A foundry that casts structural aluminium parts needs a horizontal cold chamber die casting machine. One operator is to run it from a desk beside the die, so it must pour the metal and spray the die by itself. The holding furnace stands on the operator's side, by the shot end. The hall is hot, wet with release agent and dusty. The works supplies 400 V three-phase with neutral, air at 6 bar and cooling water at 4 bar.

Existing dies must fit. They are held in T-slots 28 (DIN 650) and located on a round spigot, 180 mm in diameter and 20 mm proud of the fixed die face. Some are fed at the centre, others 250 mm below it. The moving clamp must be guarded to ISO 13857, and powered guards must meet ISO 14120.

| Need | Target |
|---|---|
| Machines a year | 30 |
| Clamping force | at least 7,500 kN |
| Die outline | up to 800 x 800 mm |
| Die thickness | 450 to 850 mm |
| Opening stroke | at least 650 mm |
| Plunger speed without metal | at least 7 m/s |
| Plunger force while the metal freezes | at least 650 kN |
| Plunger reach past the fixed die face | at least 250 mm |
| Ejection | at least 300 kN over 160 mm |
| Aluminium per pour | at least 14 kg |
| Output | at least 45 shots an hour |
| Rated electrical load | at most 45 kW |
| Door opening to the die | at least 1.1 m wide |
| Length, width, height, guards shut | at most 11 x 3.5 x 5.3 m |
| Mass without oil | at most 45 t |

The designer's answer:

### What the die and the metal ask for

Forty-five shots an hour leave 80 s for each. In that time the clamp must close and hold 7,500 kN. I rate it at 8,500 kN for some margin, which puts 2,125 kN in each of four bars. The plunger has two opposite tasks: 7 m/s against little resistance, then 650 kN with hardly any movement.

### A small cylinder behind a large force

A direct ram at 140 bar would need 7,500,000 / 14 = 536,000 mm², a bore of 826 mm. Over 650 mm it swallows 348 L. My pump gives 4 L/s, so that is 87 s, longer than the whole cycle, unless a prefill system is added.

A toggle needs its force only at the end. A 200 mm cylinder gives 440 kN and takes 21.5 L, or 5.4 s. It drives a crosshead through 685 mm; an upper and a lower toggle, with links of 480, 640 and 260 mm, turn that into 760 mm of platen stroke. Locking up should need about 340 kN with pin friction, an estimate to be tested.

The main pins are 130 mm in diameter. In double shear they carry 2,125,000 / (2 x 13,270) = 80 N/mm². The pressure in their 140 mm long bushes is about 120 N/mm², so these are case-hardened 20MnCr5, while the less heavily loaded joints of the small links run in bronze.

### Fitting thick and thin dies

A toggle locks at one length, so the rear platen has to move with the die's thickness. Four separately driven nuts could do this, but a bar stretches only 1.4 mm under load. If one nut were 0.1 mm out of step, its bar would take about 150 kN more or less, were the platens rigid and kept parallel. So one ring gear of 200 teeth turns all four nuts, and one hydraulic motor drives it.

The bars are 185 mm in 42CrMo4, with 910 mm clear between them. At the root of the M180 x 6 thread the stress is 2,125,000 / 23,400 = 91 N/mm²; fatigue at the first loaded thread is still to be worked out. The platens are ductile iron, 1,480 mm wide, about 1,600 mm high with their feet and 420 to 490 mm thick. Pockets 230 mm deep in the moving platen's back save nearly 0.8 t.

### Fast first, hard afterwards

A single cylinder for 650 kN at 140 bar needs a 243 mm bore, and at 7 m/s it would draw 325 L/s. I use a 160 mm bore, which draws 141 L/s, and raise its pressure when the die is full. An intensifier with a 200 mm piston and a 120 mm rod multiplies 140 bar by 2.8 to 389 bar, so the plunger pushes with 20,106 x 38.9 = 782 kN. The intensifier is hollow, and the fast shot's oil flows through it and a check valve.

A pump giving 141 L/s at 140 bar would take about 2 MW, so accumulators do the work. A full stroke uses 15.1 L. A 50 L accumulator precharged to 110 bar holds only 10.7 L at 140 bar; two 45 L nitrogen bottles raise that to 30 L. The intensifier has its own bank. Both banks stand upright on the manifold: lying behind it, the 1,515 mm vessel with its 75 mm gas bridge would lengthen the machine from 9.6 to 10.9 m, and block the way in which the intensifier's cover comes off.

The plunger's tip is water-cooled beryllium copper, in a sleeve of H13 with a 120 mm bore. A 100 mm bore would sweep only 5.9 L over the stroke of 750 mm, or 14 kg with no air left; this one sweeps 8.5 L. In return the highest pressure on the metal falls from 100 to 69 N/mm², which stresses the sleeve's 20 mm wall with about 250 N/mm².

### Two shot heights and a closed force path

If the shot cylinder were anchored to the base, the centre shot would push it back with 782 kN at 940 mm above the deck, a moment of 735 kN m. Instead, three rods tie a cast support plate to the fixed platen. At the centre shot the top rod takes 54 %, or 422 kN; at its 94 mm neck that is 61 N/mm².

The cylinder's carrier slides in a slot in this plate, and the sleeve in a slot in the fixed platen. Two hydraulic lifts raise them together by 250 mm, and an index bolt locks each.

### Pouring and spraying

The ladle hangs from a four-bar linkage, so one motor moves it between furnace and sleeve, and a second tilts the cup. The iron cup has room for about 8 L; 16 kg of aluminium is 6.7 L. The sprayer stands on the fixed platen, lowers its nozzles by 1,200 mm and swings aside by hand when dies are changed.

### Keeping people out of the clamp

Sheet steel guards stand round the clamp, and six posts carry the tracks of the sliding doors. Each sliding door moves 1,400 mm. Its 40 mm air cylinder works at only 1.1 bar and so closes with 138 N, under the 150 N of ISO 14120 while the regulator holds that pressure, and a sensing edge turns the door back. With a door open, a valve blocks the closing oil and a pawl drops into a ratchet bar with teeth 60 mm apart.

The scrap opening is cut only into the base's front web. Cut through the far web too, it would let an arm reach the die space from behind. The drip tray comes out at the front, and its far end rests on a ledge, for which one more of the base's ribs is welded on flat.

### Making thirty a year

This volume does not pay for press tools. Platens, support plate and crosshead are cast in full moulds, round foam patterns; this asks for rounded pockets and stock on the faces to be milled. The bases are welded, stress relieved and only then milled on their seats. They are two, 5.0 and 2.4 m long, because a single one would need a 7.5 m mill. The larger is also the oil tank. Links are flame cut and bored; bars and pins are turned and ground, cylinder barrels turned and honed; manifolds are milled and gun drilled; guards are laser cut and folded.

Pump, motors, valves, accumulators, small cylinders, gearboxes, seals and electrics are bought.

### Order of assembly

The clamp base is levelled and takes the fixed platen, then the rear platen with cylinder and toggles, then the moving platen. The bars are pushed in from the shot end and get their nuts. The shot base follows, with sleeve, rods, support plate and shot unit. Power unit and pipes come next. Guards, ladler, sprayer, console and cabinet go on last; then the pump can run, and the system is flushed.

### Check against the brief

- **Clamping force:** to be tested by bar strain; rated 8,500 kN.
- **Dies:** to be checked for the 120 mm tip, otherwise met. 910 mm between the bars, thickness 400 to 950 mm, stroke 760 mm, with the given slots, spigot and both shot heights.
- **Plunger force:** not shown yet. 782 kN with full accumulators, about 700 kN once shot and intensifier have made their full strokes and the gas has expanded; seal friction comes off that. It may take 50 kN at most and has to be worked out; if it takes more, the accumulators need more gas.
- **Plunger speed:** to be tested; laid out for 8 m/s.
- **Reach:** met, 300 mm.
- **Ejection:** met, 356 kN over 180 mm.
- **Pour:** met by calculation at the lower shot, missed at the centre shot. The cup brings 16 kg, or 6.7 L, which takes up 79 % of the 8.5 L that the plunger sweeps. At the centre shot the cup arrives leaning 30 degrees forward and then holds only about 13 kg, so the jack must lift higher to let it lean less. The existing dies have to be checked for the 120 mm tip, which is wider than the 100 mm one and presses the metal with 69 N/mm² at most.
- **Output:** to be tested; 50 to 70 shots an hour expected.
- **Electrical load:** met, about 41 kW drawn for 39 kW of rated power. At full flow and 140 bar the pump asks its motor for about 62 kW for seconds, which the works has yet to confirm for its supply.
- **Door opening:** met, 1,265 mm between sensing edge and post, of which 1,185 mm lie in front of the fixed die face.
- **Size:** met without the fence, about 9.6 x 3.1 x 4.8 m with hoses; with the fence, to be checked against 11 x 3.5 m once it is laid out.
- **Mass:** about 40 t by estimate, to be weighed.
- **Volume:** to be tested against the works' capacity; the processes are chosen for 30 machines a year.
- **Powered doors:** energy met by calculation, 3.6 J for an 80 kg door against 10 J. Force not shown: 138 N against 150 N, but 0.1 bar more gives 151 N, so the regulator needs a closer tolerance or a lower setting.
- **Operator, hall and water:** one operator's full cycle is to be tested. The enclosures' sealing against spray and dust, the cabinet's cooling and the water flow at 4 bar must be worked out before release.
- **Guarding of the clamp:** missed in three places. The die space is open above 2,200 mm and at the front of the scrap opening, and the tail guard ends 190 mm above the tank's lid. The first needs guards too high to reach over, with the sprayer's clearance worked out anew, the second a door in the guards' safety circuit, with a place for its switch and cable, and the third a sheet down to the lid, with the oil pipes there led through it in close holes.

The plunger's run behind the fixed platen and the ladle's path to the furnace have no guards of their own, and need a fence on site. It must come with the machine, and its gate must stay locked until plunger and ladler stand still, and keep both from starting while it is open. Two more weak spots stay open: moving cables hang in loops instead of chains, and their wear must be tested; and the ladler must be jacked up 125 mm by hand for the centre shot, which the foundry must still be asked about.

### Gaps round the clamp

The model that follows has neither the guards that these three gaps need nor the fence. Both hold up its release.

design.py (build123d, millimetres) builds the pieces and their assembly, and ends with product, the parts list, where each made piece names the folder of its shop programs. Its other words: bodies: what moves as one, the first standing still; joins: how the copies of a body hold; joints: a tree, each at 0 in the pose drawn; stops: copies that meet at the end of a range; loops: pins that close a linkage; couples: gears, screws, belts and cables; cables: drawn only; order: each copy with the way it comes from, and how far; show: about six seconds of the product at work; yearly: how many are made in a year; spec: the ratings, loads, sizes and flows of such a product; drives: what moves each axis; tools: tool points with their payload; harnesses: wires and cables with their ends, holds and runs, cut to length; fills: oil, gas, sand, potting or vacuum in a vessel, not drawn. Part 1 of 17:

FILE: design.py
"""Horizontal cold chamber die casting machine, 8,500 kN, with ladler, die sprayer, console and cabinet.

x = 0 is the die face of the fixed platen, y = 0 the machine's centre plane; the operator stands at -y."""
import cmath
import math
from collections import defaultdict, namedtuple

from build123d import *


def on_circle(radius, angle):
    return radius * math.cos(math.radians(angle)), radius * math.sin(math.radians(angle))


def circle_of(count, diameter, first=0):
    return [on_circle(diameter / 2, first + 360 * k / count) for k in range(count)]


def corners(u, v):
    return [(-u, -v), (u, -v), (u, v), (-u, v)]


SIDES = (-1, 1)

# Ratings and main sizes
CLAMP_FORCE = 8_500_000  # N
OIL_BAR, AIR_BAR = 140, 6
AXIS_Z = 1500  # centre of the platens above the floor
SHOT_DROP = 250  # the lower shot position
SHOT_Z = AXIS_Z - SHOT_DROP
BAR_D, BAR_CLEAR = 185, 910
BAR_AT = (BAR_CLEAR + BAR_D) / 2
BARS = [(y * BAR_AT, z * BAR_AT) for y, z in ((-1, -1), (1, -1), (1, 1), (-1, 1))]
PLATEN_HALF = 740
DIE_LEAST, DIE_DRAWN, DIE_MOST = 400, 700, 950
PLATEN_STROKE, EJECT_STROKE, SHOT_STROKE = 760, 180, 750
RUN = 0.1  # play on the diameter of pins, pistons and rods
PRESS = 0.1  # oversize of a pressed bush; its bore is made larger by as much, and closes in

BLUE, GREY, CREAM, DARK, RED = "#2a56b0 paint", "#d5d9dc paint", "#e9e8d8 paint", "#26272c paint", "#d2401e paint"
BLACK = "blackened steel"
SEAL_W, SEAL_H, SEAL_SQUEEZE = 14, 10, 1.5  # grooves of the piston and rod seals
WIPER_W, WIPER_H, WIPER_IN = 8, 6, 4  # grooves of the wipers, and their distance from the face
LEAD_L, LEAD_H = 6, 2  # the 18 degree lead-in over which a seal is pushed, ISO 5597
BAND_W, BAND_T, BAND_PLAY = 15, 2.5, 0.5  # guide rings, ISO 10766, and the play on the diameter of the steel beside them
FLAT_L = 25  # spanner flats
PLUG_IN_D, PLUG_IN_GROOVE_H, NECK_RING = 40, 2.8, 33  # spigots of the plunger rod and the pilot pipe, and the O-ring on them and on the bottles' necks
CAVITY_D, CAVITY_L = 16, 64  # of the small cartridge valves
CORD, CORD_GROOVE_H, BACK_UP_T = 5, 4, 1.7  # O-rings on spigots, each between two back-up rings
CORD_GROOVE_W = 6.7 + 2 * BACK_UP_T
FACE_RING, FACE_CORD, FACE_GROOVE_W, FACE_GROOVE_H = 90, 3.5, 4.8, 2.7  # O-rings between faces
PORT_RING, PORT_CORD, PORT_GROOVE_W, PORT_GROOVE_H = 20, 2.5, 3.3, 1.9  # O-rings round small ports
OILWAY, OIL_GROOVE_W, OIL_GROOVE_H = 6, 6, 1.5
RELIEF = 3  # length of the undercut where a ground round ends at a shoulder
PIN_ROOT, HUB_ROOT = 2, 1  # radii in the inside corners of hardened pins, and of hardened hubs and collars
DRILL_POINT, POINTED = 0.3, 26  # of its diameter; larger drills end flat
SPOT_RIM = 0.75  # of the flat, square to the drill, on which a slanted drilling starts
EDGE_BREAK, CAST_EDGE_BREAK = 0.5, 3  # chamfers on the edges that a hand meets: of a milled block, and between a milled face and the cast skin
SLOT_L, COARSE_M6, COARSE_M8 = 10, 7, 10  # for screws that stand far apart: a slot for M6, or the coarse holes of ISO 273

# Cap screws are of class 12.9. They, and the threads of pistons, rod nuts, pillars and pins, are set in locking compound. Valves come with their seals
# Screws: pitch, clearance hole, head, key, across the flats, height of a hexagon head, height of a nut
METRIC = {4: (0.7, 4.5, 7, 3, 7, 2.8, 3.2), 5: (0.8, 5.5, 8.5, 4, 8, 3.5, 4.7), 6: (1, 6.6, 10, 5, 10, 4, 5.2), 8: (1.25, 9, 13, 6, 13, 5.3, 6.8),
          10: (1.5, 11, 16, 8, 16, 6.4, 8.4), 12: (1.75, 13.5, 18, 10, 18, 7.5, 10.8), 16: (2, 17.5, 24, 14, 24, 10, 14.8),
          20: (2.5, 22, 30, 17, 30, 12.5, 18), 24: (3, 26, 36, 19, 36, 15, 21.5), 30: (3.5, 33, 45, 22, 46, 18.7, 25.6)}
LENGTHS = {4: [8], 6: [12, 40], 8: [20, 35], 10: [30], 12: [30, 50, 110], 16: [40, 60], 20: [60, 90, 200], 24: [100, 160, 200], 30: [260]}  # that the works keeps in stock
# Units that are sold with their cap screws: thread, length, grip, depth of the counterbore, and places
KITS = {"Solenoid valve": (5, 50, 42, 6, [(-20.25, 15.5), (20.25, 16.25), (20.25, -16.25), (-20.25, -15.5)]),  # ISO 4401, NG6
        "Function valve": (6, 40, 30, 45, corners(27, 23)),  # ISO 4401, NG10
        "Clamp valve": (10, 140, 45, 50, corners(50.8, 34.95)),  # ISO 4401, NG16
        "Pressure flange": (12, 45, 27, 0, corners(69.9 / 2, 35.7 / 2)),  # ISO 6162-1, DN 38
        "Return valve": (12, 110, 95, 10, corners(45, 52)), "Level gauge": (10, 30, 12, 10, [(0, -127), (0, 127)]), "Tip oiler": (5, 50, 40, 0, [(-30, 0), (30, 0)]),
        "Lubricant distributor": (6, 40, 32, 0, [(0, -82), (0, 82)]), "Spray valve": (6, 40, 32, 23, [(-36, -48), (36, 48)]),
        "Air station": (6, 12, 5, 0, [(-158, 0), (158, 0)]), "Lubrication pump": (6, 12, 5, 0, [(-128, 0), (128, 0)]), "Pipe clip": (6, 12, 3, 0, [(0, 31)]),
        "Door limit switch": (6, 40, 30, 8, [(-135, 0), (-60, 0)]), "Junction box door": (5, 20, 10, 5, corners(265, 297.5)),
        "Ladler side box": (6, 12, 4, 162, [(y, z) for y in (-360, 385) for z in (-281, 204)]), "Spray valve box": (6, 12, 4, 236, [(-80, -70), (40, 70)]),
        "Mounting rail": (6, 12, 1, 0, [(-238, 0), (238, 0)]), "Main breaker": (6, 12, 4, 0, [(0, -73), (0, 73)]), "Ladler inverter": (6, 12, 4, 0, [(0, -83), (0, 83)]),
        "Earth bar": (6, 12, 4, 0, [(-140, 0), (140, 0)])}
G14, G12, G34 = (13.16, 1.337), (20.96, 1.814), (26.44, 1.814)  # pipe threads: diameter, pitch
G1, G114, G2 = ((d, 2.309) for d in (33.25, 41.91, 59.61))
LUBE_PORT, SWITCH_THREAD = (10, 1), (18, 1)
HOSE_END_L = 115
SWITCH_L, SWITCH_GAP, SWITCH_TAIL = 30, 4, 18  # of a proximity switch: from its nut to its face, on to its target, and back to the mouth of its socket

# Clamp base, which is also the oil tank
BASE_X0, BASE_X1, BASE_HALF, END_T = -4560, 470, 730, 25
BEAM_X0, BEAM_L = BASE_X0 + END_T, BASE_X1 - BASE_X0 - 2 * END_T
FLANGE_W, FLANGE_T = 220, 30
WEB_Y, WEB_T = 650, 20  # its outer face
CHORD_W, CHORD_Z0, CHORD_Z1 = 200, 440, 580
SEAT_LIP = 30  # before the fixed platen
WAY_Y, WAY_X0, WAY_X1, WAY_W = BASE_HALF - CHORD_W / 2, -3600, -200, 140
PAD_Z, STRIP_Z, FOOT_Z = 610, 625, 640  # tops of way pad and wear strip, and underside of the platens' feet
RIB_T = 25
RIBS_X = (-4300, -3400, -3180, -2230, -2010, -1060, -835, 95, 305)
LEVELLERS_X = (-4420, -3290, -2120, -950, 200)
EAR_W, EAR_H, EAR_HOLE = 160, 150, 55  # lifting ears of the rear plate
MANHOLES_X, MANHOLE_Z, MANHOLE_D, COVER_D = (-2770, -1810), 250, 270, 340
COVER_T, COVER_PCD, GASKET_D, GASKET_T, GASKET_SEAT = 30, 305, 328, 3, 2.5
SCRAP_X0, SCRAP_X1, SCRAP_Z0, SCRAP_Z1 = -770, 60, 210, 425
TANK_X1, BAFFLE_X, LID_Z0, LID_Z1 = -900, -3720, 545, 560
BALANCE_D, BALANCE_WALL, BALANCE_Z = 90, 4, 105  # the pipe from the shot base's sump to the tank
BALANCE_HOLE, BALANCE_GLAND, BALANCE_GLAND_L = BALANCE_D + 0.5, BALANCE_D + 2 * FACE_GROOVE_H, 7  # it plugs into the shot base, and its O-ring seals in the bore however the end plates lie
OUTRIGGER_Z0, OUTRIGGER_Z1, OUTRIGGER_HALF = 535, 565, 70
POSTS_X, POST, POST_Y, POST_WALL, ROOF_WALL = (-2890, -1590, 110), 60, 900, 8, 6  # of the guard's frame
GUARD_LIP_Y, GUARD_T = 1000, 2
TAIL_OUTRIGGER_X = -3500
LIMIT_H, LIMIT_OVER, LIMIT_OUTRIGGER_X = 125, 5, -2430  # the die height's limit switches: above the outriggers, and beyond the thickest and the thinnest die
HEIGHT_TRAVEL = (DIE_DRAWN - DIE_MOST - LIMIT_OVER, DIE_DRAWN - DIE_LEAST + LIMIT_OVER)

# Platens
FIXED_T, MOVING_T, REAR_T = 490, 420, 450
MOVING_CORE, REAR_CORE, CORE_RADIUS, CORE_FILLET = 230, 120, 50, 30  # pockets between the ribs of their backs
PLATEN_LOW, PLATEN_FOOT = -780, FOOT_Z - AXIS_Z
# A shoe lies under a wedge 1 : 20, in a slot across the foot; a keeper plate holds both and moves the wedge 10 each way. From the middle of the wear strip
SHOE_HALF, SHOE_T, SHOE_SLOPE, WEDGE_TOP, WEDGE_END = 190, 21.5, 0.05, 45, 65
KEEPER_Y, KEEPER_T, KEEPER_HALF, KEEPER_TOP = 80, 20, 65, 85
POCKET_X, POCKET_HALF, POCKET_Z0, POCKET_Z1 = 240, 350, -410, 460  # the well behind the sleeve; its arch clears the tipped cup at the centre shot
WELL = [(-POCKET_HALF, POCKET_Z0, 150), (POCKET_HALF, POCKET_Z0, 150), (POCKET_HALF, POCKET_Z1, 250), (-POCKET_HALF, POCKET_Z1, 250)]
SLEEVE_BORE, SLEEVE_D, SLEEVE_COLLAR, SLEEVE_SPIGOT, SLEEVE_PROUD, SLEEVE_END = 120, 160, 200, 180, 20, 540
SLEEVE_SEAT = SLEEVE_D + 0.2
T_SLOT = [(-14, -1), (14, -1), (14, 28), (23, 28), (23, 48), (-23, 48), (-23, 28), (-14, 28)]  # T-slot 28, DIN 650
SLOTS_AT, SLOT_FROM = (-330, -165, 165, 330), 400
BAR_THREAD, BAR_PITCH, BAR_X0, NUT_L, NUT_D = 180, 6, -3740, 130, 280
BUSH_D, BUSH_L = 215, 160  # tie bar bushes
BAR_KEY_AT = 60  # a screw in a bar's end, whose head lies in the cap, so that the bar cannot turn with its geared nut
LOCK_HALF, LOCK_L = 192, 320  # housing of the upper front bar's nut
LOCK_BORE, LOCK_ROD, LOCK_PISTON, LOCK_FLANGE_T, STUB_THREAD = 200, 100, 80, 45, 64

# Toggle, in the plane x + i z, with x from the rear pin and z from the platens' centre
REAR_PIN_Z, FRONT_PIN_Z, CROSS_PIN_Z = 620, 560, 235
REAR_LINK, LONG_LINK, SMALL_LINK = 480, 640, 260
HORN, HORN_ANGLE = 330, 20  # where the small link pushes the rear link: with the clamp open, on a lever of 138 about the rear pin
PIN_D, PIN_BUSH_D, EYE_D, KNEE_D = 130, 155, 260, 230
SMALL_PIN_D, SMALL_BUSH_D, SMALL_EYE_D, SMALL_LINK_T = 70, 85, 130, 110
HORN_PIN_D, HORN_BUSH_D, HORN_EYE_D, HORN_BOSS_D = 100, 115, 148, 170
INNER_Y, CHEEK_T, MIDDLE_T, SIDE_PLAY = 135, 70, 140, 1
MIDDLE_Y = INNER_Y + CHEEK_T + SIDE_PLAY
OUTER_Y = MIDDLE_Y + MIDDLE_T + SIDE_PLAY
PIN_L = OUTER_Y + CHEEK_T - INNER_Y
FRONT_LUG, REAR_LUG, CROSS_POCKET = 190, 330, 200
CROSS_T, GUIDE_D, GUIDE_END, STAY_T = 140, SMALL_PIN_D, 335, 45
CROSS_HUB = CROSS_PIN_Z - SMALL_EYE_D / 2 - 10
GUIDE_FLATS, CLOSE_ROD_FLATS = (60, 3, 45), (80, -25, 50)  # across the flats, and where they begin


def meet(a, ra, b, rb, side):
    """Where circles about a and b cross, to the left (1) or right (-1) of the line from a to b."""
    span = abs(b - a)
    along = (ra ** 2 - rb ** 2 + span ** 2) / (2 * span)
    return a + (b - a) / span * complex(along, side * math.sqrt(max(ra ** 2 - along ** 2, 0)))


def toggle(stroke):
    """Knee, front pin, horn pin and crosshead pin of the upper toggle, with the platen drawn back by stroke."""
    rear = complex(0, REAR_PIN_Z)
    front = complex(math.sqrt((REAR_LINK + LONG_LINK) ** 2 - (REAR_PIN_Z - FRONT_PIN_Z) ** 2) - stroke, FRONT_PIN_Z)
    knee = meet(rear, REAR_LINK, front, LONG_LINK, -1)
    horn = rear + (knee - rear) * cmath.rect(HORN / REAR_LINK, -math.radians(HORN_ANGLE))
    return knee, front, horn, complex(horn.real - math.sqrt(SMALL_LINK ** 2 - (horn.imag - CROSS_PIN_Z) ** 2), CROSS_PIN_Z)


KNEE, FRONT_PIN, HORN_PIN, CROSS_PIN = toggle(PLATEN_STROKE)
CROSS_STROKE = math.floor(toggle(0)[3].real - CROSS_PIN.real)
MOVING_X = -DIE_DRAWN - PLATEN_STROKE  # die face of the moving platen
TOGGLE_X = MOVING_X - MOVING_T - FRONT_LUG - FRONT_PIN.real  # the rear pins
REAR_X = TOGGLE_X - REAR_LUG - REAR_T  # back of the rear platen

# Closing and ejector cylinders: bore, rod, barrel, flange, screw circle
CLOSE_BORE, CLOSE_ROD, CLOSE_OD, CLOSE_FLANGE, CLOSE_PCD, CLOSE_PISTON = 200, 120, 245, 350, 298, 110
GLAND_T, SPIGOT_L, SPIGOT_RECESS, ROD_THREAD, ROD_SEAL_X = 70, 25, 4, 80, -36
CLOSE_L = CROSS_STROKE + CLOSE_PISTON + 2 * SPIGOT_L
EJECT_BORE, EJECT_ROD, EJECT_OD, EJECT_PISTON, EJECT_CAP_T = 180, CLOSE_ROD, 215, 70, 50
EJECT_L = EJECT_STROKE + EJECT_PISTON + 2 * SPIGOT_L
EJECT_TIES = corners(88, 88)
BUMPER_T, BRIDGE_T, PILLAR_D = 60, 100, 60
PILLAR_L = EJECT_STROKE + BUMPER_T + 10
EJECT_BACK = SPIGOT_L - EJECT_L - BRIDGE_T - 10  # the piston's back, from the bumper plate
PILLARS = corners(250, 125)
EJECT_PINS, EJECT_PIN_D = corners(125, 190), 40
PILLAR_FLATS, EJECT_PIN_FLATS = (55, 3), (36, 3)

# Die height gearing
MODULE, NUT_TEETH, RING_TEETH, PINION_TEETH = 6, 58, 200, 26
GEAR_X0, GEAR_X1, RING_BORE, NUT_HUB, NUT_HUB_L = -10, -80, 1000, 260, 190
PINION_Y = MODULE * (RING_TEETH + PINION_TEETH) / 2
PINION_BORE, PINION_KEYWAY, PINION_KEYWAY_TO = 32 - 0.04, 10.1, 19.3  # pressed on the motor's keyed shaft
RETAINER_LEGS, RETAINER_T, RETAINER_X, COVER_BOSS, COVER_X = [on_circle(218, a) for a in (-55, 45, 145)], 25, GEAR_X1 - 0.3, (0, 160), -215
HOSE_HOLE_Y = 400  # in the gear cover

# Safety ratchet: it holds the closing cylinder's whole force within 60, down to an opening of 40. There the toggle makes 780 kN of it:
# 320 N/mm2 in the bar, 270 on the tooth's flank and 150 of shear, in 42CrMo4 tempered to a yield of 650
RATCHET_Z, RATCHET_L, RATCHET_W, RATCHET_H, RATCHET_PITCH, RATCHET_TEETH, TOOTH_H = 775, 2000, 130, 90, 60, 13, 26
TOOTH_TOP, TOOTH_ROOT, PAWL_NOSE = 15, 4, 20
HEEL_L, HEEL_H, REBATE_HALF = 70, 30, RATCHET_W / 2 + 20  # the bar's heel hooks into the moving platen
PAWL_X, PAWL_T, PAWL_W, PAWL_L, PAWL_LIFT = -105, 45, RATCHET_W + 34, 130, 25  # x from the rear pins
PAWL_Z = RATCHET_H + TOOTH_ROOT + PAWL_LIFT
PAWL_TUNNEL, PAWL_HOUSING_HALF = PAWL_W / 2 + 15, 145
PAWL_SEAT_X0, PAWL_SEAT_X1, PAWL_SEAT_Z, PAWL_TOP = -165, 75, 730, PAWL_Z + PAWL_L + 17

# Shot base
SHOT_X1, SHOT_HALF, DECK_Z, DECK_T = 2900, 490, 560, 15
SHOT_BEAM_X0 = BASE_X1 + 30
SHOT_BEAM_L = SHOT_X1 - END_T - SHOT_BEAM_X0
SHOT_FLANGE_T, SHOT_WEB_Y, SHOT_WEB_T, SHOT_CHORD_Z = 45, 450, 15, 465
SHOT_RIBS_X, SHOT_LEVELLERS_X = (1410, 1605, 2690), (1480, 2745)
SHOT_MANHOLE = (2455, 272)
HATCH_X, HATCH_Y, HATCH_L, HATCH_W = 2225, 160, 390, 440
RETURN_AT, RETURN_D = (1860, 40), 90
RETURN_FLOAT, RETURN_WIPER_D, RETURN_WIPER_T, RETURN_WIPER_Z = 3, 110, 6, 9  # the pipe has 3 of play all round, for the shot unit's recoil of 0.5, and its wiper floats with it
PEDESTAL_AT, PEDESTAL_FOOT_T = (1510, -470), 20

# Support plate and shot rods
SUPPORT_X0, SUPPORT_T, SUPPORT_FOOT_Z, SUPPORT_TOP = 2725, 200, 620, 2165
SUPPORT_X1 = SUPPORT_X0 + SUPPORT_T
SUPPORT_POCKETS_Z, SUPPORT_POCKET_H, SUPPORT_POCKET_Y, SUPPORT_EDGE = (985, 1285, 1585), 250, 380, 12
TOP_ROD_D, TOP_ROD_Z, LOW_ROD_D, LOW_ROD_Y, LOW_ROD_Z = 105, 2070, 85, 330, 830
TOP_ROD_STUD, STUD_L, STUD_CREST = 100, 120, 0.4  # the rods' threads in the fixed platen, with crests under size for class 6g
ROD_NUT_D, ROD_NUT_L, ROD_NUT_SUNK = 165, 130, 70
GIB_Z0, GIB_Z1, GIB_Y, GIB_PITCH = 1040, 1700, 255, 96

# Shot cylinder, about the shot axis
SHOT_BORE, SHOT_ROD, SHOT_OD, SHOT_PISTON = 160, 100, 235, 120
HEAD_X0, HEAD_X1, HEAD_HALF = 1600, 1890, 165
CARRIER_X0, NECK_Y, NECK_Z, BARREL_X1 = SUPPORT_X0 - 50, 175, 190, 2800
SHOT_SPIGOT = BARREL_X1 - SHOT_PISTON - SHOT_STROKE - HEAD_X1
# The barrel seals on a spigot, so it is screwed in until its head stands plumb, and locked there by a ring
BARREL_THREAD, BARREL_THREAD_X0, BARREL_SPIGOT_X, BARREL_RING_X, LOCK_RING_L = (220, 4), CARRIER_X0 - 40, BARREL_X1 - 32, BARREL_X1 - 12, 32
# In the last 60 of the stroke a tapered collar enters the head, and the oil that it shuts in brakes the piston
CUSHION_L, CUSHION_PLAY = 60, (1.4, 0.3)
COUPLING_X, PLUNGER_D, TIP_X, TIP_L, TIP_NECK = 1444, 63, 450, 130, 80
POUR_X0, POUR_X1, POUR_W = TIP_X - 125, TIP_X - 5, 80  # the pour hole
FUNNEL_WALL, FUNNEL_SEAT, FUNNEL_TOP, FUNNEL_Y0, FUNNEL_Y1 = 6, 118, 140, -60, 130  # it opens toward the side to which the stream carries
MANIFOLD_X0, MANIFOLD_X1, MANIFOLD_Y, MANIFOLD_Z0, MANIFOLD_Z1 = SUPPORT_X1 + 0.2, 3600, 250, -165, 245
# The intensifier, 2.8 : 1, is hollow: the fast shot's oil comes from the feed chamber through its tail, its rod and a check valve
BOOST_BORE, BOOST_ROD, BOOST_TAIL, BOOST_WAY, BOOST_STROKE, BOOST_PISTON = CLOSE_BORE, CLOSE_ROD, SHOT_ROD, 70, 120, 70
BOOST_BAR = round(OIL_BAR * (BOOST_BORE / BOOST_ROD) ** 2)
BOOST_X0 = MANIFOLD_X0 + SPIGOT_L
BOOST_BACK = BOOST_X0 + BOOST_STROKE + BOOST_PISTON
BOOST_NOSE, BOOST_FLOOR, BOOST_END, BOOST_SEAL_X = BARREL_X1 + 45, BOOST_BACK + 30, 3350, BOOST_BACK - 42
# At 8 m/s the shot takes 161 L/s, and the ways from the feed chamber to the piston lose 14 bar together
BOOST_HOLLOW, CHECK_THREAD, CHECK_L, POPPET_X, POPPET_LIFT, LIFTER_D, FEED_WAY = 80, (100, 2), 50, 56, 20, 25, 80
FEED_D, FEED_Z, FEED_X0, TAIL_SEAL_X, CARRIER_SEAL_X = SHOT_BORE, -25, 3250, 3200, SUPPORT_X1 - 40
BOOST_COVER_T, BOOST_BOSS_D, BOOST_BOSS_X, MANIFOLD_STEP = 28, 130, 45, (3015, 200)
GLAND_X0, GLAND_SEAL_X, GLAND_NOSE_D, HEAD_PORT = HEAD_X0 - 50, HEAD_X0 + 50, 130, (1790, -35)
# Seats of the cartridge valves, after ISO 7368: bore and depth of sleeve and nose, and the port beyond the nose
FAST_SEAT, BOOST_SEAT, OUTLET_SEAT = (120, 130, 90, 155, 63), (75, 87, 55, 105, 40), (90, 100, 68, 122, 50)
FAST_PILOTS, BOOST_PILOTS, OUTLET_PILOTS = 75, 50, 58  # ports X and Y of sizes 63, 40 and 50, to either side of the seat
BOOST_SCREWS, OUTLET_SCREWS = corners(42.5, 42.5), corners(50, 50)  # M20
# The accumulators take the pump's whole 240 L/min through a large hose, with a loss of about 10 bar: they are full again 3 to 4 s after a shot
CHARGE_WAY, CHARGE_TOP, INSERT_L, INSERT_SUNK = 22, 150, 29, 20
# Metering out puts up to 230 bar on the rod side. A check valve keeps that in head and outlet block, and a relief valve limits it if the intensifier meets a shut outlet
ROD_RELIEF_SEAT, ROD_RELIEF_THREAD, ROD_RELIEF_AT, PLUG_IN_L = (44, 95, 40, 115, 30), (48, 2), (1930, 130, -265), 26
THRUST_L, COUPLING_LIP = 94, 55  # with the thrust piece taken out of the coupling, the plunger is drawn back clear of the sleeve and lifted out
COUPLING_GRIP, COUPLING_SCREWS = 32, [(x, y) for x in (-THRUST_L - 30, 30) for y in (-56, 56)]
PLUNGER_END, TIP_RING_X, TIP_FLATS, PLUNGER_FLATS = COUPLING_X - THRUST_L, TIP_L - 72, (70, TIP_L - 28), (70, TIP_L + 3, 45)
PLUNGER_L, WATER_WAY, WATER_TUBE = PLUNGER_END - TIP_X, 22, 12
SCALE_AT, SCALE_X0, SCALE_X1, SLIDER_X, FOLLOWER_T = (252, 222), 1560, 2560, 2400, 25  # the stroke transducer under its cover
SCALE_SCREWS_X = (SCALE_X0 + 50, SCALE_X1 - 50)
OUTLET_X0, OUTLET_X1, OUTLET_H = 1675, 2085, 210
OUTLET_Z = -HEAD_HALF - OUTLET_H
# The way of the oil that draws the plunger back: its height in the manifold, where it enters the pilot block, and in the pilot pipe
PILOT_X0, PILOT_Y, BACK_WAY, BACK_WAY_Z, BACK_PORT_Z, PILOT_Z = CARRIER_X0 - 150, 55, 16, -128, -182, -215
LIFT_X, SLEEVE_LIFT_X, HOLDER_Z = 3015, 585, -120
# The lift cylinders run in series: the shot lift's rod side has the area of the sleeve lift's piston, so sleeve and plunger rise together.
# They rephase at both ends, and there an index bolt locks each of them
INDEX_D, INDEX_THREAD, INDEX_WALL, INDEX_BITE, INDEX_PULL = 25, (42, 2), 79, 22, 24
SLEEVE_INDEX, SHOT_INDEX_Z = (150, -50), 168
LIFT_BORE, LIFT_ROD, SLEEVE_LIFT_ROD = 80, 50, 40
FILTER_NIPPLE_Y, FILTER_NIPPLE_L, FILTER_NIPPLE_RISE = 14, 50, 35  # on the pilot filter's head
GAUGES_X, GAUGE_Z, COCK_OUT, COCK_RISE = [3250 + 74 * k for k in range(5)], -145, 42, 52

# Accumulator banks, above the manifold's top: a piston accumulator between two nitrogen bottles
GAS_TAP, CAP_FLOOR, CAP_VALVE_Z = 10, 30, 20
FAST = dict(x=3455, d=285, top=1515, base=290, base_t=55, screw=24, bottle=262, y=340, low=315, flange=135, flange_t=72, neck=64, bridge_t=75, grip=75, bite=35, strap=555, side=1, way=44, throat=30, bolts=(45, 56))
BOOST = dict(x=3155, d=205, top=1335, base=210, base_t=48, screw=20, bottle=186, y=260, low=180, flange=110, flange_t=66, neck=52, bridge_t=55, grip=32, bite=18, strap=540, side=-1, way=19, throat=18, bolts=(30, 56))
NECK_PILOT = 6  # the plain end of a bottle's lower neck, below the thread

# Guards, drawn for the far side and turned or mirrored for the operator's
GUARD_X0, GUARD_X1, GUARD_Y, GUARD_TOP, GUARD_KNEE = -3600, -1535, 1180, 2418, 742
GUARD_X, GUARD_HALF = (GUARD_X0 + GUARD_X1) / 2, (GUARD_X1 - GUARD_X0) / 2
TAIL_X, TAIL_Y, TAIL_Z0, TAIL_FLANGE = -3748, 790, 750, 30  # the guard that shuts the tail, behind the tie bars
HEIGHT_PIPES_Z = AXIS_Z - 365
PANEL_Z0, PANEL_Z1, PANEL_GAP, STILE = 780, 2380, 4, 30
PANEL_W, PANEL_H, PANEL_Z = GUARD_HALF - STILE - 1.5 * PANEL_GAP, PANEL_Z1 - PANEL_Z0 - 2 * PANEL_GAP, (PANEL_Z0 + PANEL_Z1) / 2
HINGE_D, HINGE_SWING, HINGES_Z, LOCK_IN = 16, 120, (-620, 620), 74
FIXING_D, GUARD_FIXINGS, END_GUARD_FIXINGS_Z, ROLLER_FIXINGS = 12, (610, 760), (790, 1810, 2005), 52
SEAM_W, END_GUARD_SEAM_Y, OUTLET_SEAM_X = 2, -930, 2020
MULLION_Y, MULLION_T, MULLION_SWITCH = GUARD_Y - GUARD_T - SWITCH_GAP - SWITCH_L, 12, (28, 2200)
DOOR_X0, DOOR_X1, DOOR_Y, DOOR_TOP, DOOR_STROKE = -1575, 150, 1090, 2245, 1400
WINDOW = (-542, -255, 1092, 1762)
TRACK_X0, TRACK_X1, TRACK_Y, TRACK_Z0, TRACK_Z1 = -3090, 170, POST_Y + POST / 2, 2220, 2460
TRACK_W, TRACK_T = 85, 10
TRACK_X, TRACK_HALF = (TRACK_X0 + TRACK_X1) / 2, (TRACK_X1 - TRACK_X0) / 2
FASCIA_SHORT, FASCIA_PITCH, FASCIA_SCREW_Y = 30, 1500, TRACK_Y + 45  # the middle screw places the fascia, and the outer two stand in slots
ROLLERS_X, ROLLER_D, ROLLER_Y, RUNNER_H = (-1180, -320), 90, TRACK_Y + 55, 15
ROLLER_Z = TRACK_Z0 + TRACK_T + RUNNER_H + ROLLER_D / 2
DOOR_RAIL_Y = DOOR_Y - 35
DOOR_LIMITS_X, DOOR_LIMIT_Y = {"shut": DOOR_X0 - 20, "open": DOOR_X1 - DOOR_STROKE + 20}, DOOR_RAIL_Y - 7  # their rollers drop off the ends of the front door's rail
# A door of 80 kg closes with 138 N and 3.6 J, under the 150 N and 10 J of ISO 14120, and its sensing edge turns it back
DOOR_BORE, DOOR_ROD, DOOR_BAR, DOOR_SPEED, DOOR_CYLINDER_HALF = 40, 16, 1.1, 300, 27
DOOR_FLANGE, END_GUARD_FLANGE, EDGE_W, EDGE_LEAD = 50, 14, 28, 65  # the edge leads the steel, and passes behind the end guard's flange
DOOR_LIP_Y, DOOR_GUIDE_HALF, DOOR_GUIDE_TOP, DOOR_SLOT, DOOR_SLOT_FLOOR, DOOR_SLOT_LEAD = 950, 70, 586, 6, OUTRIGGER_Z1 + 3, 25
DOOR_CYLINDER_Y, DOOR_CYLINDER_Z, DOOR_LUG_X = TRACK_Y + 45, TRACK_Z0 - DOOR_CYLINDER_HALF, -60
INTERLOCK_Z = 1900
END_GUARD_X0, END_GUARD_Z0, END_GUARD_Z1 = DOOR_X1 + 6, 604, 2200
END_GUARD_X1 = {-1: 450, 1: 270}
# The guards are shut below and round the sliding doors: slots of 6 where a door moves, and under 20 where lines leave, ISO 13857
DOOR_GAP, STRIP_X, STRIP_T, GUARD_FLOOR_Z, GUARD_FLOOR_HALF = 6, GUARD_X1 - 18, 3, OUTRIGGER_Z0 - 5, GUARD_HALF - 110
GUARD_LIP_TOP, DOOR_LIP_TOP, DOOR_KNEE, FASCIA_Z0 = 580, 600, 752, 2340
END_FLOOR_X0, END_FLOOR_LIP, END_FLOOR_LIP_Y = END_GUARD_X0 + 20, 21, TRACK_Y - 2
FOOT_POCKET = (70, FIXED_T - 70, PLATEN_FOOT + 50, PLATEN_FOOT + 185)  # in the fixed platen's sides, for its foot screws
HOOD_HALF, HOOD_TOP, HOOD_SLOT_Z = 760, 2668, (2525, 2565)
HOOD_X0, HOOD_X1 = POSTS_X[0] - POST / 2, POSTS_X[1] + POST / 2

# Power unit on the tail of the base
PUMP_X, PUMP_Z, MOTOR_Y, BELL_L, PAD_T = -4280, 900, 40, 226, 25
PUMP_Y = MOTOR_Y - BELL_L
PORT_Y = PUMP_Y - 134
VALVE_BLOCK_X, VALVE_BLOCK_H, VALVE_BLOCK_W, VALVE_BLOCK_L = -3900, 200, 180, 580
CLAMP_VALVE_Y, FUNCTION_VALVES_Y, RELIEF_Y = 200, {"ejector": 60, "die height": -60, "lifts": -180}, -245
P_GALLERY, T_GALLERY, A_Z, B_Z = (0, 68), (-34, 34), 105, 160  # x and z in the block
SHUT_OFF_H = 80
# Ports of ISO 4401, from the middle of the screws
NG6 = {"P": (1.25, -10.4), "T": (1.25, 10.4), "A": (-7.55, 0)}
NG10 = {"P": (0, 16.7), "T": (-23.8, -9.5), "A": (-10.3, 1.6), "B": (10.3, 1.6)}
NG16 = {"P": (-0.8, 20.65), "T": (-32.5, 20.65), "A": (-16.7, -20.65), "B": (15.1, -20.65)}
NG10_WAY, NG10_A_ASIDE = 14, 3  # the ejector's cross drillings; those of port A lie aside, with a wall of 5 to the pressure riser
SUCTION_D, SUCTION_WALL, SUCTION_FLANGE_D, SUCTION_FLANGE_T = 88.9, 6, 165, 30
SUCTION_SCREWS = corners(106.4 / 2, 61.9 / 2)  # the pump's inlet: ISO 6162-1, DN 76, M16
PUMP_OUTLET, PRESSURE_FLANGE_H = 38, 45  # its outlet: ISO 6162-1, DN 38
FILTER_XY, BREATHER_XY, COOLER_AT = (-3480, -350), (-4150, -390), (BASE_X0 - 110, 200, 300)
JUNCTION_X0, JUNCTION_X1 = -4550, -4000
JUNCTION_Z, JUNCTION_H, JUNCTION_D, JUNCTION_DOOR, JUNCTION_BACK = 342.5, 615, 95, 15, 12
JUNCTION_ROWS_Z, JUNCTION_ROW_X, JUNCTION_ROW_H, JUNCTION_ROW_D = (530, 400, 270, 140), (-4535, -4165), 36, 62  # its rows of terminals and bus modules
CONDUIT_D, CONDUIT_WALL, CONDUIT_BEND, CONDUIT_TOP = 32, 2, 56, 625
CONDUIT = [(-1820, -BASE_HALF - CONDUIT_D / 2, 462), (BASE_X1 + 45, -BASE_HALF - CONDUIT_D / 2, 462), (720, -SHOT_HALF - 24, 462), (720, -SHOT_HALF - 24, CONDUIT_TOP), (720, 560, CONDUIT_TOP)]

# Ladler. Its own x and y are turned by the swivel; its linkage lies in the plane y + i z
LADLER_SWIVEL = 28
PEDESTAL_Z, PEDESTAL_D, PEDESTAL_TOP, COLLAR_D = DECK_Z + 45, 190, 1598, 200
STEM_D, STEM_Z, JACK_Z, TABLE_Z0, TABLE_Z1 = 155, 845, 810, 1935, 1955
JACK_L = 200  # it lifts by 143. For the centre shot the ladler is set 125 higher, and the cup comes over the sleeve leaning 30 degrees forward
CASE_X0, CASE_X1, CASE_HALF, CASE_TOP, CASE_WALL, CASE_FACE = -428, -218, 420, 2535, 14, 20
CRANK_PIVOT, ROCKER_PIVOT = -260 + 2200j, 320 + 2460j
CRANK, CRANK_ANGLE, ROCKER, ARM, ARM_PIN, WRIST_OFFSET = 295, 29, 720, 1600, 520, 40
CRANK_PIN = CRANK_PIVOT + cmath.rect(CRANK, math.radians(CRANK_ANGLE))
ARM_TOP = meet(CRANK_PIN, ARM_PIN, ROCKER_PIVOT, ROCKER, 1)
WRIST = ARM_TOP + (CRANK_PIN - ARM_TOP) / ARM_PIN * complex(ARM, WRIST_OFFSET)
LADLE_POUR, LADLE_DIP = -12, 174  # crank angles over the pour hole and in the furnace
CRANK_X0, CRANK_X1, ARM_X, ARM_W, ARM_H, ROCKER_X0, ROCKER_X1 = -462, -432, -497, 60, 80, -645, -580
JOURNAL_D, JOURNAL_BUSH_D, JOURNAL_BUSH_L, CLIP_SUNK, CLIP_T, CLIP_GROOVE = 40, 48, 26, 4, 1.75, 37.5  # circlips DIN 471
ARM_Y0, ARM_Y1, ARM_FLANGE_T, ARM_SCREWS = -60, ARM - 75, 10, 52
TILT_SQUARE = 13.9
WORM_X, WORM_CENTRES, WORM_RATIO = CASE_X0 + CASE_FACE + 85, 130, 40
WORM_SHAFT, WORM_COLLAR, WORM_KEY, WORM_HOLE = 24, 165, 8, 65
MOTOR_PCD, MOTOR_SPIGOT, MOTOR_RECESS = 165, 130, 4  # flange FF165, IEC 60072
KITS["Ladler motor"] = (10, 140, 12, 0, circle_of(4, MOTOR_PCD, 45))
CRANK_SWITCHES = [CRANK_PIVOT + cmath.rect(230, math.radians(CRANK_ANGLE + angle)) for angle in (-22, 85)]  # at the sleeve, and waiting
CRANK_SWITCH_X = CRANK_X1 + SWITCH_GAP + SWITCH_L
TOP_BOX_L, TOP_BOX_H, TOP_BOX_OUT = 300, 235, (32.5, 167.5)
WORM_Y, STOOL_TOP = CRANK_PIVOT.real + WORM_CENTRES, 2650
CUP_D, CUP_H, CUP_WALL, CUP_X, CUP_BACK, CUP_RIM, SPOUT_ANGLE, CUP_DRAFT = 216, 305, 8, -668, 70, 20, 127, 1.5
SPOUT_REACH = 155  # its lip lies in the plane of the pour hole
# The cup scoops over its back, tipped 50 degrees. Two probes stop the arm with the melt 100 under the wrist, 45 under its gearbox; the third is the limit
SCOOP_TILT, PROBE_L, PROBE_Y, PROBE_Z = -107, 140, ARM - 38, 60
PROBES = {170: 20, 210: 0, 250: 0}  # from the arm, and how far each is set back

# Die sprayer, on the fixed platen. Its own y runs along the boom
SPRAYER_AT, SPRAYER_SWIVEL, SPRAYER_SWING = (358, -75), 13, 77
PLATEN_TOP = AXIS_Z + PLATEN_HALF
SOCKET_D, SOCKET_TOP, SWIVEL_D, SWIVEL_Z, SWIVEL_SLOT_Z = 195, 2517, 145, PLATEN_TOP + 35, 2400
STOP_SLOT_L, STOP_SLOT_W, STOP_SLOT_FLOOR = 45, 16.2, 42
SADDLE_Z0, SADDLE_Z1, SADDLE_HALF = 2770, 2895, 170
BOOM_X, BOOM_SIDE, BOOM_Z, BOOM_Y0, BOOM_Y1 = 75, 200, 3000, -620, 880
BOOM_WALL, STAND_WALL = 8, 6
BOOM_RODS, BOOM_IN, BOOM_OUT = [(BOOM_X + s * 75, 2840) for s in SIDES], 100, 200
BOOM_LUGS_Y, BOOM_LUG_T = (-SADDLE_HALF - BOOM_OUT - 30, SADDLE_HALF + BOOM_IN), 30
ADVANCE_X, ADVANCE_Z = -74, 3070
SPRAY_STROKE, MAST_Y, MAST_Z0, MAST_Z1, MAST_PLATE_T = 1200, 1000, 3060, 4580, 20
MAST_RODS = [(BOOM_X + s * 60, 926) for s in SIDES]
GUIDE_Y0, GUIDE_TOP = BOOM_Y1 + 15, MAST_Z1 - SPRAY_STROKE
LIFT_AT = (-70, 990)
ROD_LOCK_L, LIFT_SPIGOT, LIFT_ROD_END = 100, 45, (16, 1.5)  # bore 63, ISO 15552
SHELF_Z = GUIDE_TOP - ROD_LOCK_L
LIFT_SWITCHES_Z = {"sprayer down": 70, "sprayer up": SPRAY_STROKE + 60}
HEAD_Z1 = MAST_Z0 - MAST_PLATE_T
HEAD_Z0, NOZZLE_PITCH, SPRAY_HEAD_X = HEAD_Z1 - 55, 110, (-165, 305)
NOZZLES_X, BLOW_X = range(-95, 236, NOZZLE_PITCH), -140
SPRAY_BOX_AT, SPRAY_BOX_Z, SPRAY_BOX_H, STAND_PITCH, REGULATOR_OUTLET_Y = (95, -465), 3140, 240, 205, -25

# Console: it stands on the floor before the end guard
CONSOLE_X, FOOT_Y0, FOOT_Y1, FOOT_NOSE, LEG_Y, LEG_LEAN = 408, -1870, -1410, 30, -1545, 10
LEG_PITCH, LEG_D, LEG_L, NECK_H, NECK_BACK, NECK_SCREW_X = 190, 40, 682, 37, 108, 85
FOOT_WALL, FOOT_BOSS_D, FOOT_GRIP, FOOT_SPOT_D, FOOT_SPOT = 10, 32, 12, 20, 2  # spot-faced bosses under the legs
COWL_SCREWS, COWL_SEAT = [(-105, -96), (105, -96)], 11  # the cowl's lower screws, and the height of their seats
DESK_W, DESK_H, DESK_D, DESK_BEVEL, DESK_CAP, DESK_WALL = 590, 460, 145, 36, 20, 6
DESK_COLUMNS, DESK_PITCH = (-218, -163, -108, -52, 22, 96, 153, 210), 52
DESK_PLATE_T, DEVICE_HOLE, DEVICE_THREAD, DEVICE_L = 3, 22.3, (22, 1), 50  # the hole is that of IEC 60947-5-1
DEVICES = {"s": "Selector", "Y": "Yellow mushroom", "G": "Green mushroom", "w": "White lamp", "o": "Amber lamp", "g": "Green button", "k": "Key switch", "E": "Emergency stop", "B": "Black mushroom", "-": "Blanking plug"}
DESK_ROWS = ("YwoGssss", "sssss-sg", "ssssssss", "ssssgssB", "ssssksss", "GsssEss ")

# Control cabinet; its own x runs along its front, which looks toward the machine's +x
CABINET_AT, CABINET_W, CABINET_D, PLINTH_H, CABINET_H, CABINET_STILE = (-5230, -1490), 930, 470, 220, 1770, 20
SPLIT_X, LEAF_Z0, LEAF_Z1 = 257, PLINTH_H + CABINET_STILE + 4, CABINET_H - CABINET_STILE - 4
LEAF_Z = (LEAF_Z0 + LEAF_Z1) / 2
LEFT_LEAF, RIGHT_LEAF = (CABINET_STILE + 4, SPLIT_X - 2), (SPLIT_X + 2, CABINET_W - CABINET_STILE - 4)
CABINET_LOCKS_X, SCREEN_AT, METER_AT = (165, 335), (550, 1455), (590, 758)
PORT_AT, PORT_W, PORT_H, PORT_RIM, PORT_PROUD = (570, 1360), 480, 600, 16, 34  # the window over the screen
VENTS_Z, VENT_Y = (500, 1565), 240
EARTH_AT, EARTH_L, EARTH_CLAMPS_X = (560, 380), 300, range(-100, 101, 40)
CONTROLLER_W, MODULE_W, MODULE_COUNT = 340, 70, 3  # the controller with its input and output modules
BACK_PLATE_Y, PLATE_X, GROMMET_HOLE = CABINET_D - 27, (275, 825), 40
DUCTS_Z, DUCT_X, DUCT_L, DUCT_SIDE, DUCT_PITCH = (1610, 1325, 1035, 660), 560, 500, 60, 20
DOOR_DUCT_AT = (590, 1110)
FLOOR_LANES_Y = {"Junction box": 240, "Pump motor": 320, "Ladler and sprayer": 400}  # where their cables leave the plinth

# Pipes and hoses: outer diameters, and the radii of their bends in diameters
TANK_PIPE, MAIN_PIPE, WATER_PIPE, WORK_PIPE, LIFT_PIPE, LOCK_PIPE, GAUGE_PIPE = 42, 34, 20, 16, 12, 10, 6
EJECT_LINE, EJECT_HOSE_OUT, SELECTOR_T = 25, 82, 100  # from the moving platen's side: hoses and selector valve pass the guard post with 30 to spare
LARGE_HOSE, SMALL_HOSE, FEED_TUBE, LUBE_TUBE = 38, 18, 6, 4
FIXED_BEND, FLEX_BEND = 3.5, 10
ZINC, RUBBER, NYLON = "zinc steel", "black rubber", "white plastic"
TRAY_X1, TRAY_L, TRAY_Y, TRAY_W, TRAY_H, TRAY_T = DOOR_X1, 1800, 823, 88, 36, 3  # two lengths a side, on the outriggers
TRAY_X0, TRAY_RISE_X = TAIL_OUTRIGGER_X - OUTRIGGER_HALF, TRAY_X1 - 10  # where the lines come in over the first outrigger, and where they rise into the end guard
LANE = 9  # pitch of the oil tubes in a tray
TRAY_TIES_X, TRAY_TIES_Y, TRAY_LANE = range(235, TRAY_L, 450), (-29, -10, 10, 29), 24  # tie holes in a tray's floor, clear of its bends, and the pitch of its bundles
TIE_HOLE, TIE_PITCH, MOUNT_H, MOUNT_STUD = 5, 16, 10, 8  # a tie goes through two holes, or through a mount
GLAND_BORE, GLAND_D, GLAND_L = 30, 42, 22  # fittings for flexible conduit 23, and for bundles and cables as thick
SOCKET_SIZES = {"M12": (15, 10, 40), "M23": (26, 14, 64), "RJ45": (0, 0, 22)}  # a socket's diameter and height, and how far its plug stands out
# The racks on the far side of both bases: each pipe's diameter and height
RACKED = {"lift back": (LIFT_PIPE, 425), "lift": (LIFT_PIPE, 397), "shot": (MAIN_PIPE, 355), "air": (WORK_PIPE, 308), "water": (WATER_PIPE, 273), "water back": (WATER_PIPE, 236)}
RACK_OUT, RACK_W, RACK_T, RACK_Z0, RACK_Z1, RACK_LEAN = 60, 90, 8, 205, 460, 20
RACKS_X, SHOT_RACKS_X = (-3180, -2010, -835, 95), SHOT_RIBS_X[::2]


# --- Features. Each works on the piece that is being built. Across an axis, (u, v) are the two other coordinates in the order x, y, z.
X, Y, Z = Vector(1, 0, 0), Vector(0, 1, 0), Vector(0, 0, 1)

ADD, CUT, KEEP = Mode.ADD, Mode.SUBTRACT, Mode.INTERSECT


def across(axis, at):
    return Plane(axis * at, x_dir=Y if axis == X else X, z_dir=-Y if axis == Y else axis)


def oblong(u0, u1, v0, v1, radius=0):
    return [(u0, v0, radius), (u1, v0, radius), (u1, v1, radius), (u0, v1, radius)]


def symmetric(half):
    """An outline from its half on the side of +u."""
    return [*half, *((-u, *rest) for u, *rest in reversed(half))]


def blended(points, radii, closed):
    """Lines through the points, with an arc at each corner that has a radius."""
    marks = []
    for k, (corner, radius) in enumerate(zip(points, radii)):
        if not radius:
            marks.append([corner])
            continue
        back, on = (points[k - 1] - corner).normalized(), (points[(k + 1) % len(points)] - corner).normalized()
        half = math.acos(back.dot(on)) / 2
        reach = radius / math.tan(half)
        marks.append([corner + back * reach, corner + (back + on).normalized() * (radius / math.sin(half) - radius), corner + on * reach])
    edges = []
    for mark, after in zip(marks, marks[1:] + [marks[0] if closed else None]):
        if len(mark) == 3:
            edges.append(Edge.make_three_point_arc(*mark))
        if after and (after[0] - mark[-1]).length > 1e-6:
            edges.append(Edge.make_line(mark[-1], after[0]))
    return Wire(edges)


def sketch(outline):
    """A face from corners (u, v) or (u, v, radius)."""
    return Face(blended([Vector(*p[:2]) for p in outline], [p[2] if len(p) > 2 else 0 for p in outline], True))


def block(x0, x1, y0, y1, z0, z1, mode=ADD):
    with Locations(((x0 + x1) / 2, (y0 + y1) / 2, (z0 + z1) / 2)):
        Box(abs(x1 - x0), abs(y1 - y0), abs(z1 - z0), mode=mode)


def rod(axis, d, start, end, at=((0, 0),), mode=ADD):
    """Cylinders along the axis."""
    with Locations(*(across(axis, (start + end) / 2).location * Pos(*p) for p in at)):
        Cylinder(d / 2, abs(end - start), mode=mode)


def bore(axis, d, start, end, at=((0, 0),)):
    rod(axis, d, start, end, at, CUT)


def prism(axis, outline, start, end, mode=ADD):
    extrude(across(axis, start) * (outline if isinstance(outline, Face) else sketch(outline)), end - start, dir=axis, mode=mode)


def turn(axis, profile, mode=ADD):
    """A revolved profile of (diameter, place along the axis[, corner radius])."""
    radial = Y if axis == X else X
    plane = Plane((0, 0, 0), x_dir=radial, z_dir=radial.cross(axis))
    revolve(plane * sketch([(d / 2, *rest) for d, *rest in profile]), Axis((0, 0, 0), axis), mode=mode)


def stepped(axis, start, *steps, hole=0, edge=1, root=0):
    """A turned piece of steps (diameter, up to), with both ends chamfered; root: the radius of its inside corners."""
    profile, at, sizes = [], start, [0, *(d for d, _ in steps), 0]
    for (d, end), before, after in zip(steps, sizes, sizes[2:]):
        profile += [(d, at, root if before > d else 0), (d, end, root if after > d else 0)]
        at = end
    first, last = sizes[1], sizes[-2]
    lead = math.copysign(edge, at - start)
    turn(axis, [(hole, start), (first - 2 * edge, start), (first, start + lead), *profile[1:-1], (last, at - lead), (last - 2 * edge, at), (hole, at)])


def lead_in(axis, d, start, end, edge=1):
    """Chamfers both mouths of a bore."""
    turn(axis, [(0, start), (d + 2 * edge, start), (d - 2, start + edge + 1), (d - 2, end - edge - 1), (d + 2 * edge, end), (0, end)], CUT)


def bore_lead(d, face, inward):
    """The lead-in at the mouth of a bore along x; inward: 1 or -1."""
    turn(X, [(0, face), (d + 2 * LEAD_H, face), (d - 2 * LEAD_H, face + 2 * inward * LEAD_L), (0, face + 2 * inward * LEAD_L)], CUT)


def rod_lead(d, face, inward):
    """The lead-in at the shoulder of a rod along x."""
    turn(X, [(d - 2 * LEAD_H, face), (d + 2 * LEAD_H, face), (d + 2 * LEAD_H, face + 2 * inward * LEAD_L)], CUT)


def spanner_flats(axis, flats, start, length=FLAT_L):
    """Two flats that look along y."""
    for s in SIDES:
        y0, y1 = s * flats / 2, s * flats
        prism(axis, oblong(y0, y1, -flats, flats) if axis == X else oblong(-flats, flats, y0, y1), start, start + length, CUT)


def plug_in_groove(at):
    ring(X, PLUG_IN_D, PLUG_IN_D - 2 * PLUG_IN_GROOVE_H, at - FACE_GROOVE_W / 2, at + FACE_GROOVE_W / 2, CUT)


def undercut(d, shoulder):
    """The steps of a round that is ground up to a shoulder."""
    return (d, shoulder - RELIEF), (d - 2, shoulder)


def neck_of(d, shoulder):
    """The same for a pin, with room for the radii at its root."""
    return (d - 0.04, shoulder - 2.5 * PIN_ROOT), (d - 2.5 * PIN_ROOT, shoulder)


def ring(axis, outer, inner, start, end, mode=ADD):
    turn(axis, [(inner, start), (outer, start), (outer, end), (inner, end)], mode)


def cord_groove(d, at):
    """For the O-ring and back-up rings of a spigot along x."""
    ring(X, d, d - 2 * CORD_GROOVE_H, at - CORD_GROOVE_W / 2, at + CORD_GROOVE_W / 2, CUT)


def face_groove(axis, at, inward, d=FACE_RING):
    ring(axis, d + 2 * FACE_GROOVE_W, d, at, at + inward * FACE_GROOVE_H, CUT)


def ring_groove(axis, at, inner, width, start, end):
    """For an O-ring between two faces, round a port beside the piece's axis."""
    prism(axis, Pos(*at) * Face(Wire.make_circle(inner / 2 + width), [Wire.make_circle(inner / 2)]), start, end, CUT)


def seal_groove(d, start):
    bore(X, d + 2 * SEAL_H, start, start + SEAL_W)


def guided_seal_groove(d, start):
    seal_groove(d, start)
    bore(X, d + 2 * BAND_T, start - BAND_W, start)


def piston_groove(d, start):
    """For a seal between two guide rings, in a bore d."""
    ring(X, d, d - 2 * SEAL_H, start, start + SEAL_W, CUT)
    ring(X, d, d - 2 * BAND_T, start - BAND_W, start + SEAL_W + BAND_W, CUT)


def wiper_groove(d, face):
    """Behind a face that looks toward +x."""
    bore(X, d + 2 * WIPER_H, face - WIPER_IN - WIPER_W, face - WIPER_IN)


def oil_groove(axis, d):
    bore(axis, d + 2 * OIL_GROOVE_H, -OIL_GROOVE_W / 2, OIL_GROOVE_W / 2)


def hexagon(flats):
    return circle_of(6, flats / math.cos(math.pi / 6))


def box_section(axis, u, v, wall, start, end):
    """Hollow section, u x v, about the axis."""
    prism(axis, oblong(-u / 2, u / 2, -v / 2, v / 2, 2 * wall), start, end)
    prism(axis, oblong(wall - u / 2, u / 2 - wall, wall - v / 2, v / 2 - wall, wall), start, end, CUT)


def folded(axis, line, t, start, end, inside=None):
    """Sheet of thickness t to the left of the line, bent with an inside radius of t unless one is given."""
    points, inside = [complex(*p) for p in line], inside or t
    ways = [(b - a) / abs(b - a) for a, b in zip(points, points[1:])]
    near, far = [], []
    for point, before, after in zip(points, ways[:1] + ways, ways + ways[-1:]):
        bend = (after / before).imag
        other = point + 1j * t * (before + after) / (1 + (after / before).real)
        radii = (0, 0) if abs(bend) < 1e-9 else (inside + t, inside) if bend > 0 else (inside, inside + t)
        near.append((point.real, point.imag, radii[0]))
        far.append((other.real, other.imag, radii[1]))
    prism(axis, near + far[::-1], start, end)


def tray(x, y, depth, t):
    """A sheet x by y about the origin, its outside on z = 0, with four flanges folded up and relieved corners."""
    for axis, span, length in ((Y, x, y), (X, y, x)):
        folded(axis, [(-span / 2, depth), (-span / 2, 0), (span / 2, 0), (span / 2, depth)], t, 2.5 * t - length / 2, length / 2 - 2.5 * t)


def bent(points, d, radius, wall=0):
    """Rod or tube, bent through the points."""
    points = [Vector(p) for p in points]
    path = blended(points, [0, *[radius] * (len(points) - 2), 0], False)
    rings = [Wire.make_circle(r, Plane(points[0], z_dir=points[1] - points[0])) for r in (d / 2, d / 2 - wall)]
    sweep(Face(rings[0], rings[1:] if wall else []), path)


def link(a, b, d_a, d_b):
    """The outline round two eyes at a and b."""
    a, b = complex(*a), complex(*b)
    way = (b - a) / abs(b - a)
    lean = cmath.exp(1j * math.acos((d_a - d_b) / 2 / abs(b - a)))
    marks = [a + d_a / 2 * way * lean, a - d_a / 2 * way, a + d_a / 2 * way / lean, b + d_b / 2 * way / lean, b + d_b / 2 * way, b + d_b / 2 * way * lean]
    p = [Vector(m.real, m.imag) for m in marks]
    return Face(Wire([Edge.make_three_point_arc(*p[:3]), Edge.make_line(p[2], p[3]), Edge.make_three_point_arc(*p[3:]), Edge.make_line(p[5], p[0])]))


def screw_slot(axis, at, start, end):
    """For a screw M6, drawn out along x."""
    (x, v), wide = at, METRIC[6][1]
    prism(axis, link((x - (SLOT_L - wide) / 2, v), (x + (SLOT_L - wide) / 2, v), wide, wide), start, end, CUT)


def break_edges(axis, places, start, end, size=EDGE_BREAK):
    """Chamfers the square edges that run along the axis through these places."""
    for u, v in places:
        prism(axis, [(u + a, v + b) for a, b in circle_of(4, 2 * size)], start, end, CUT)
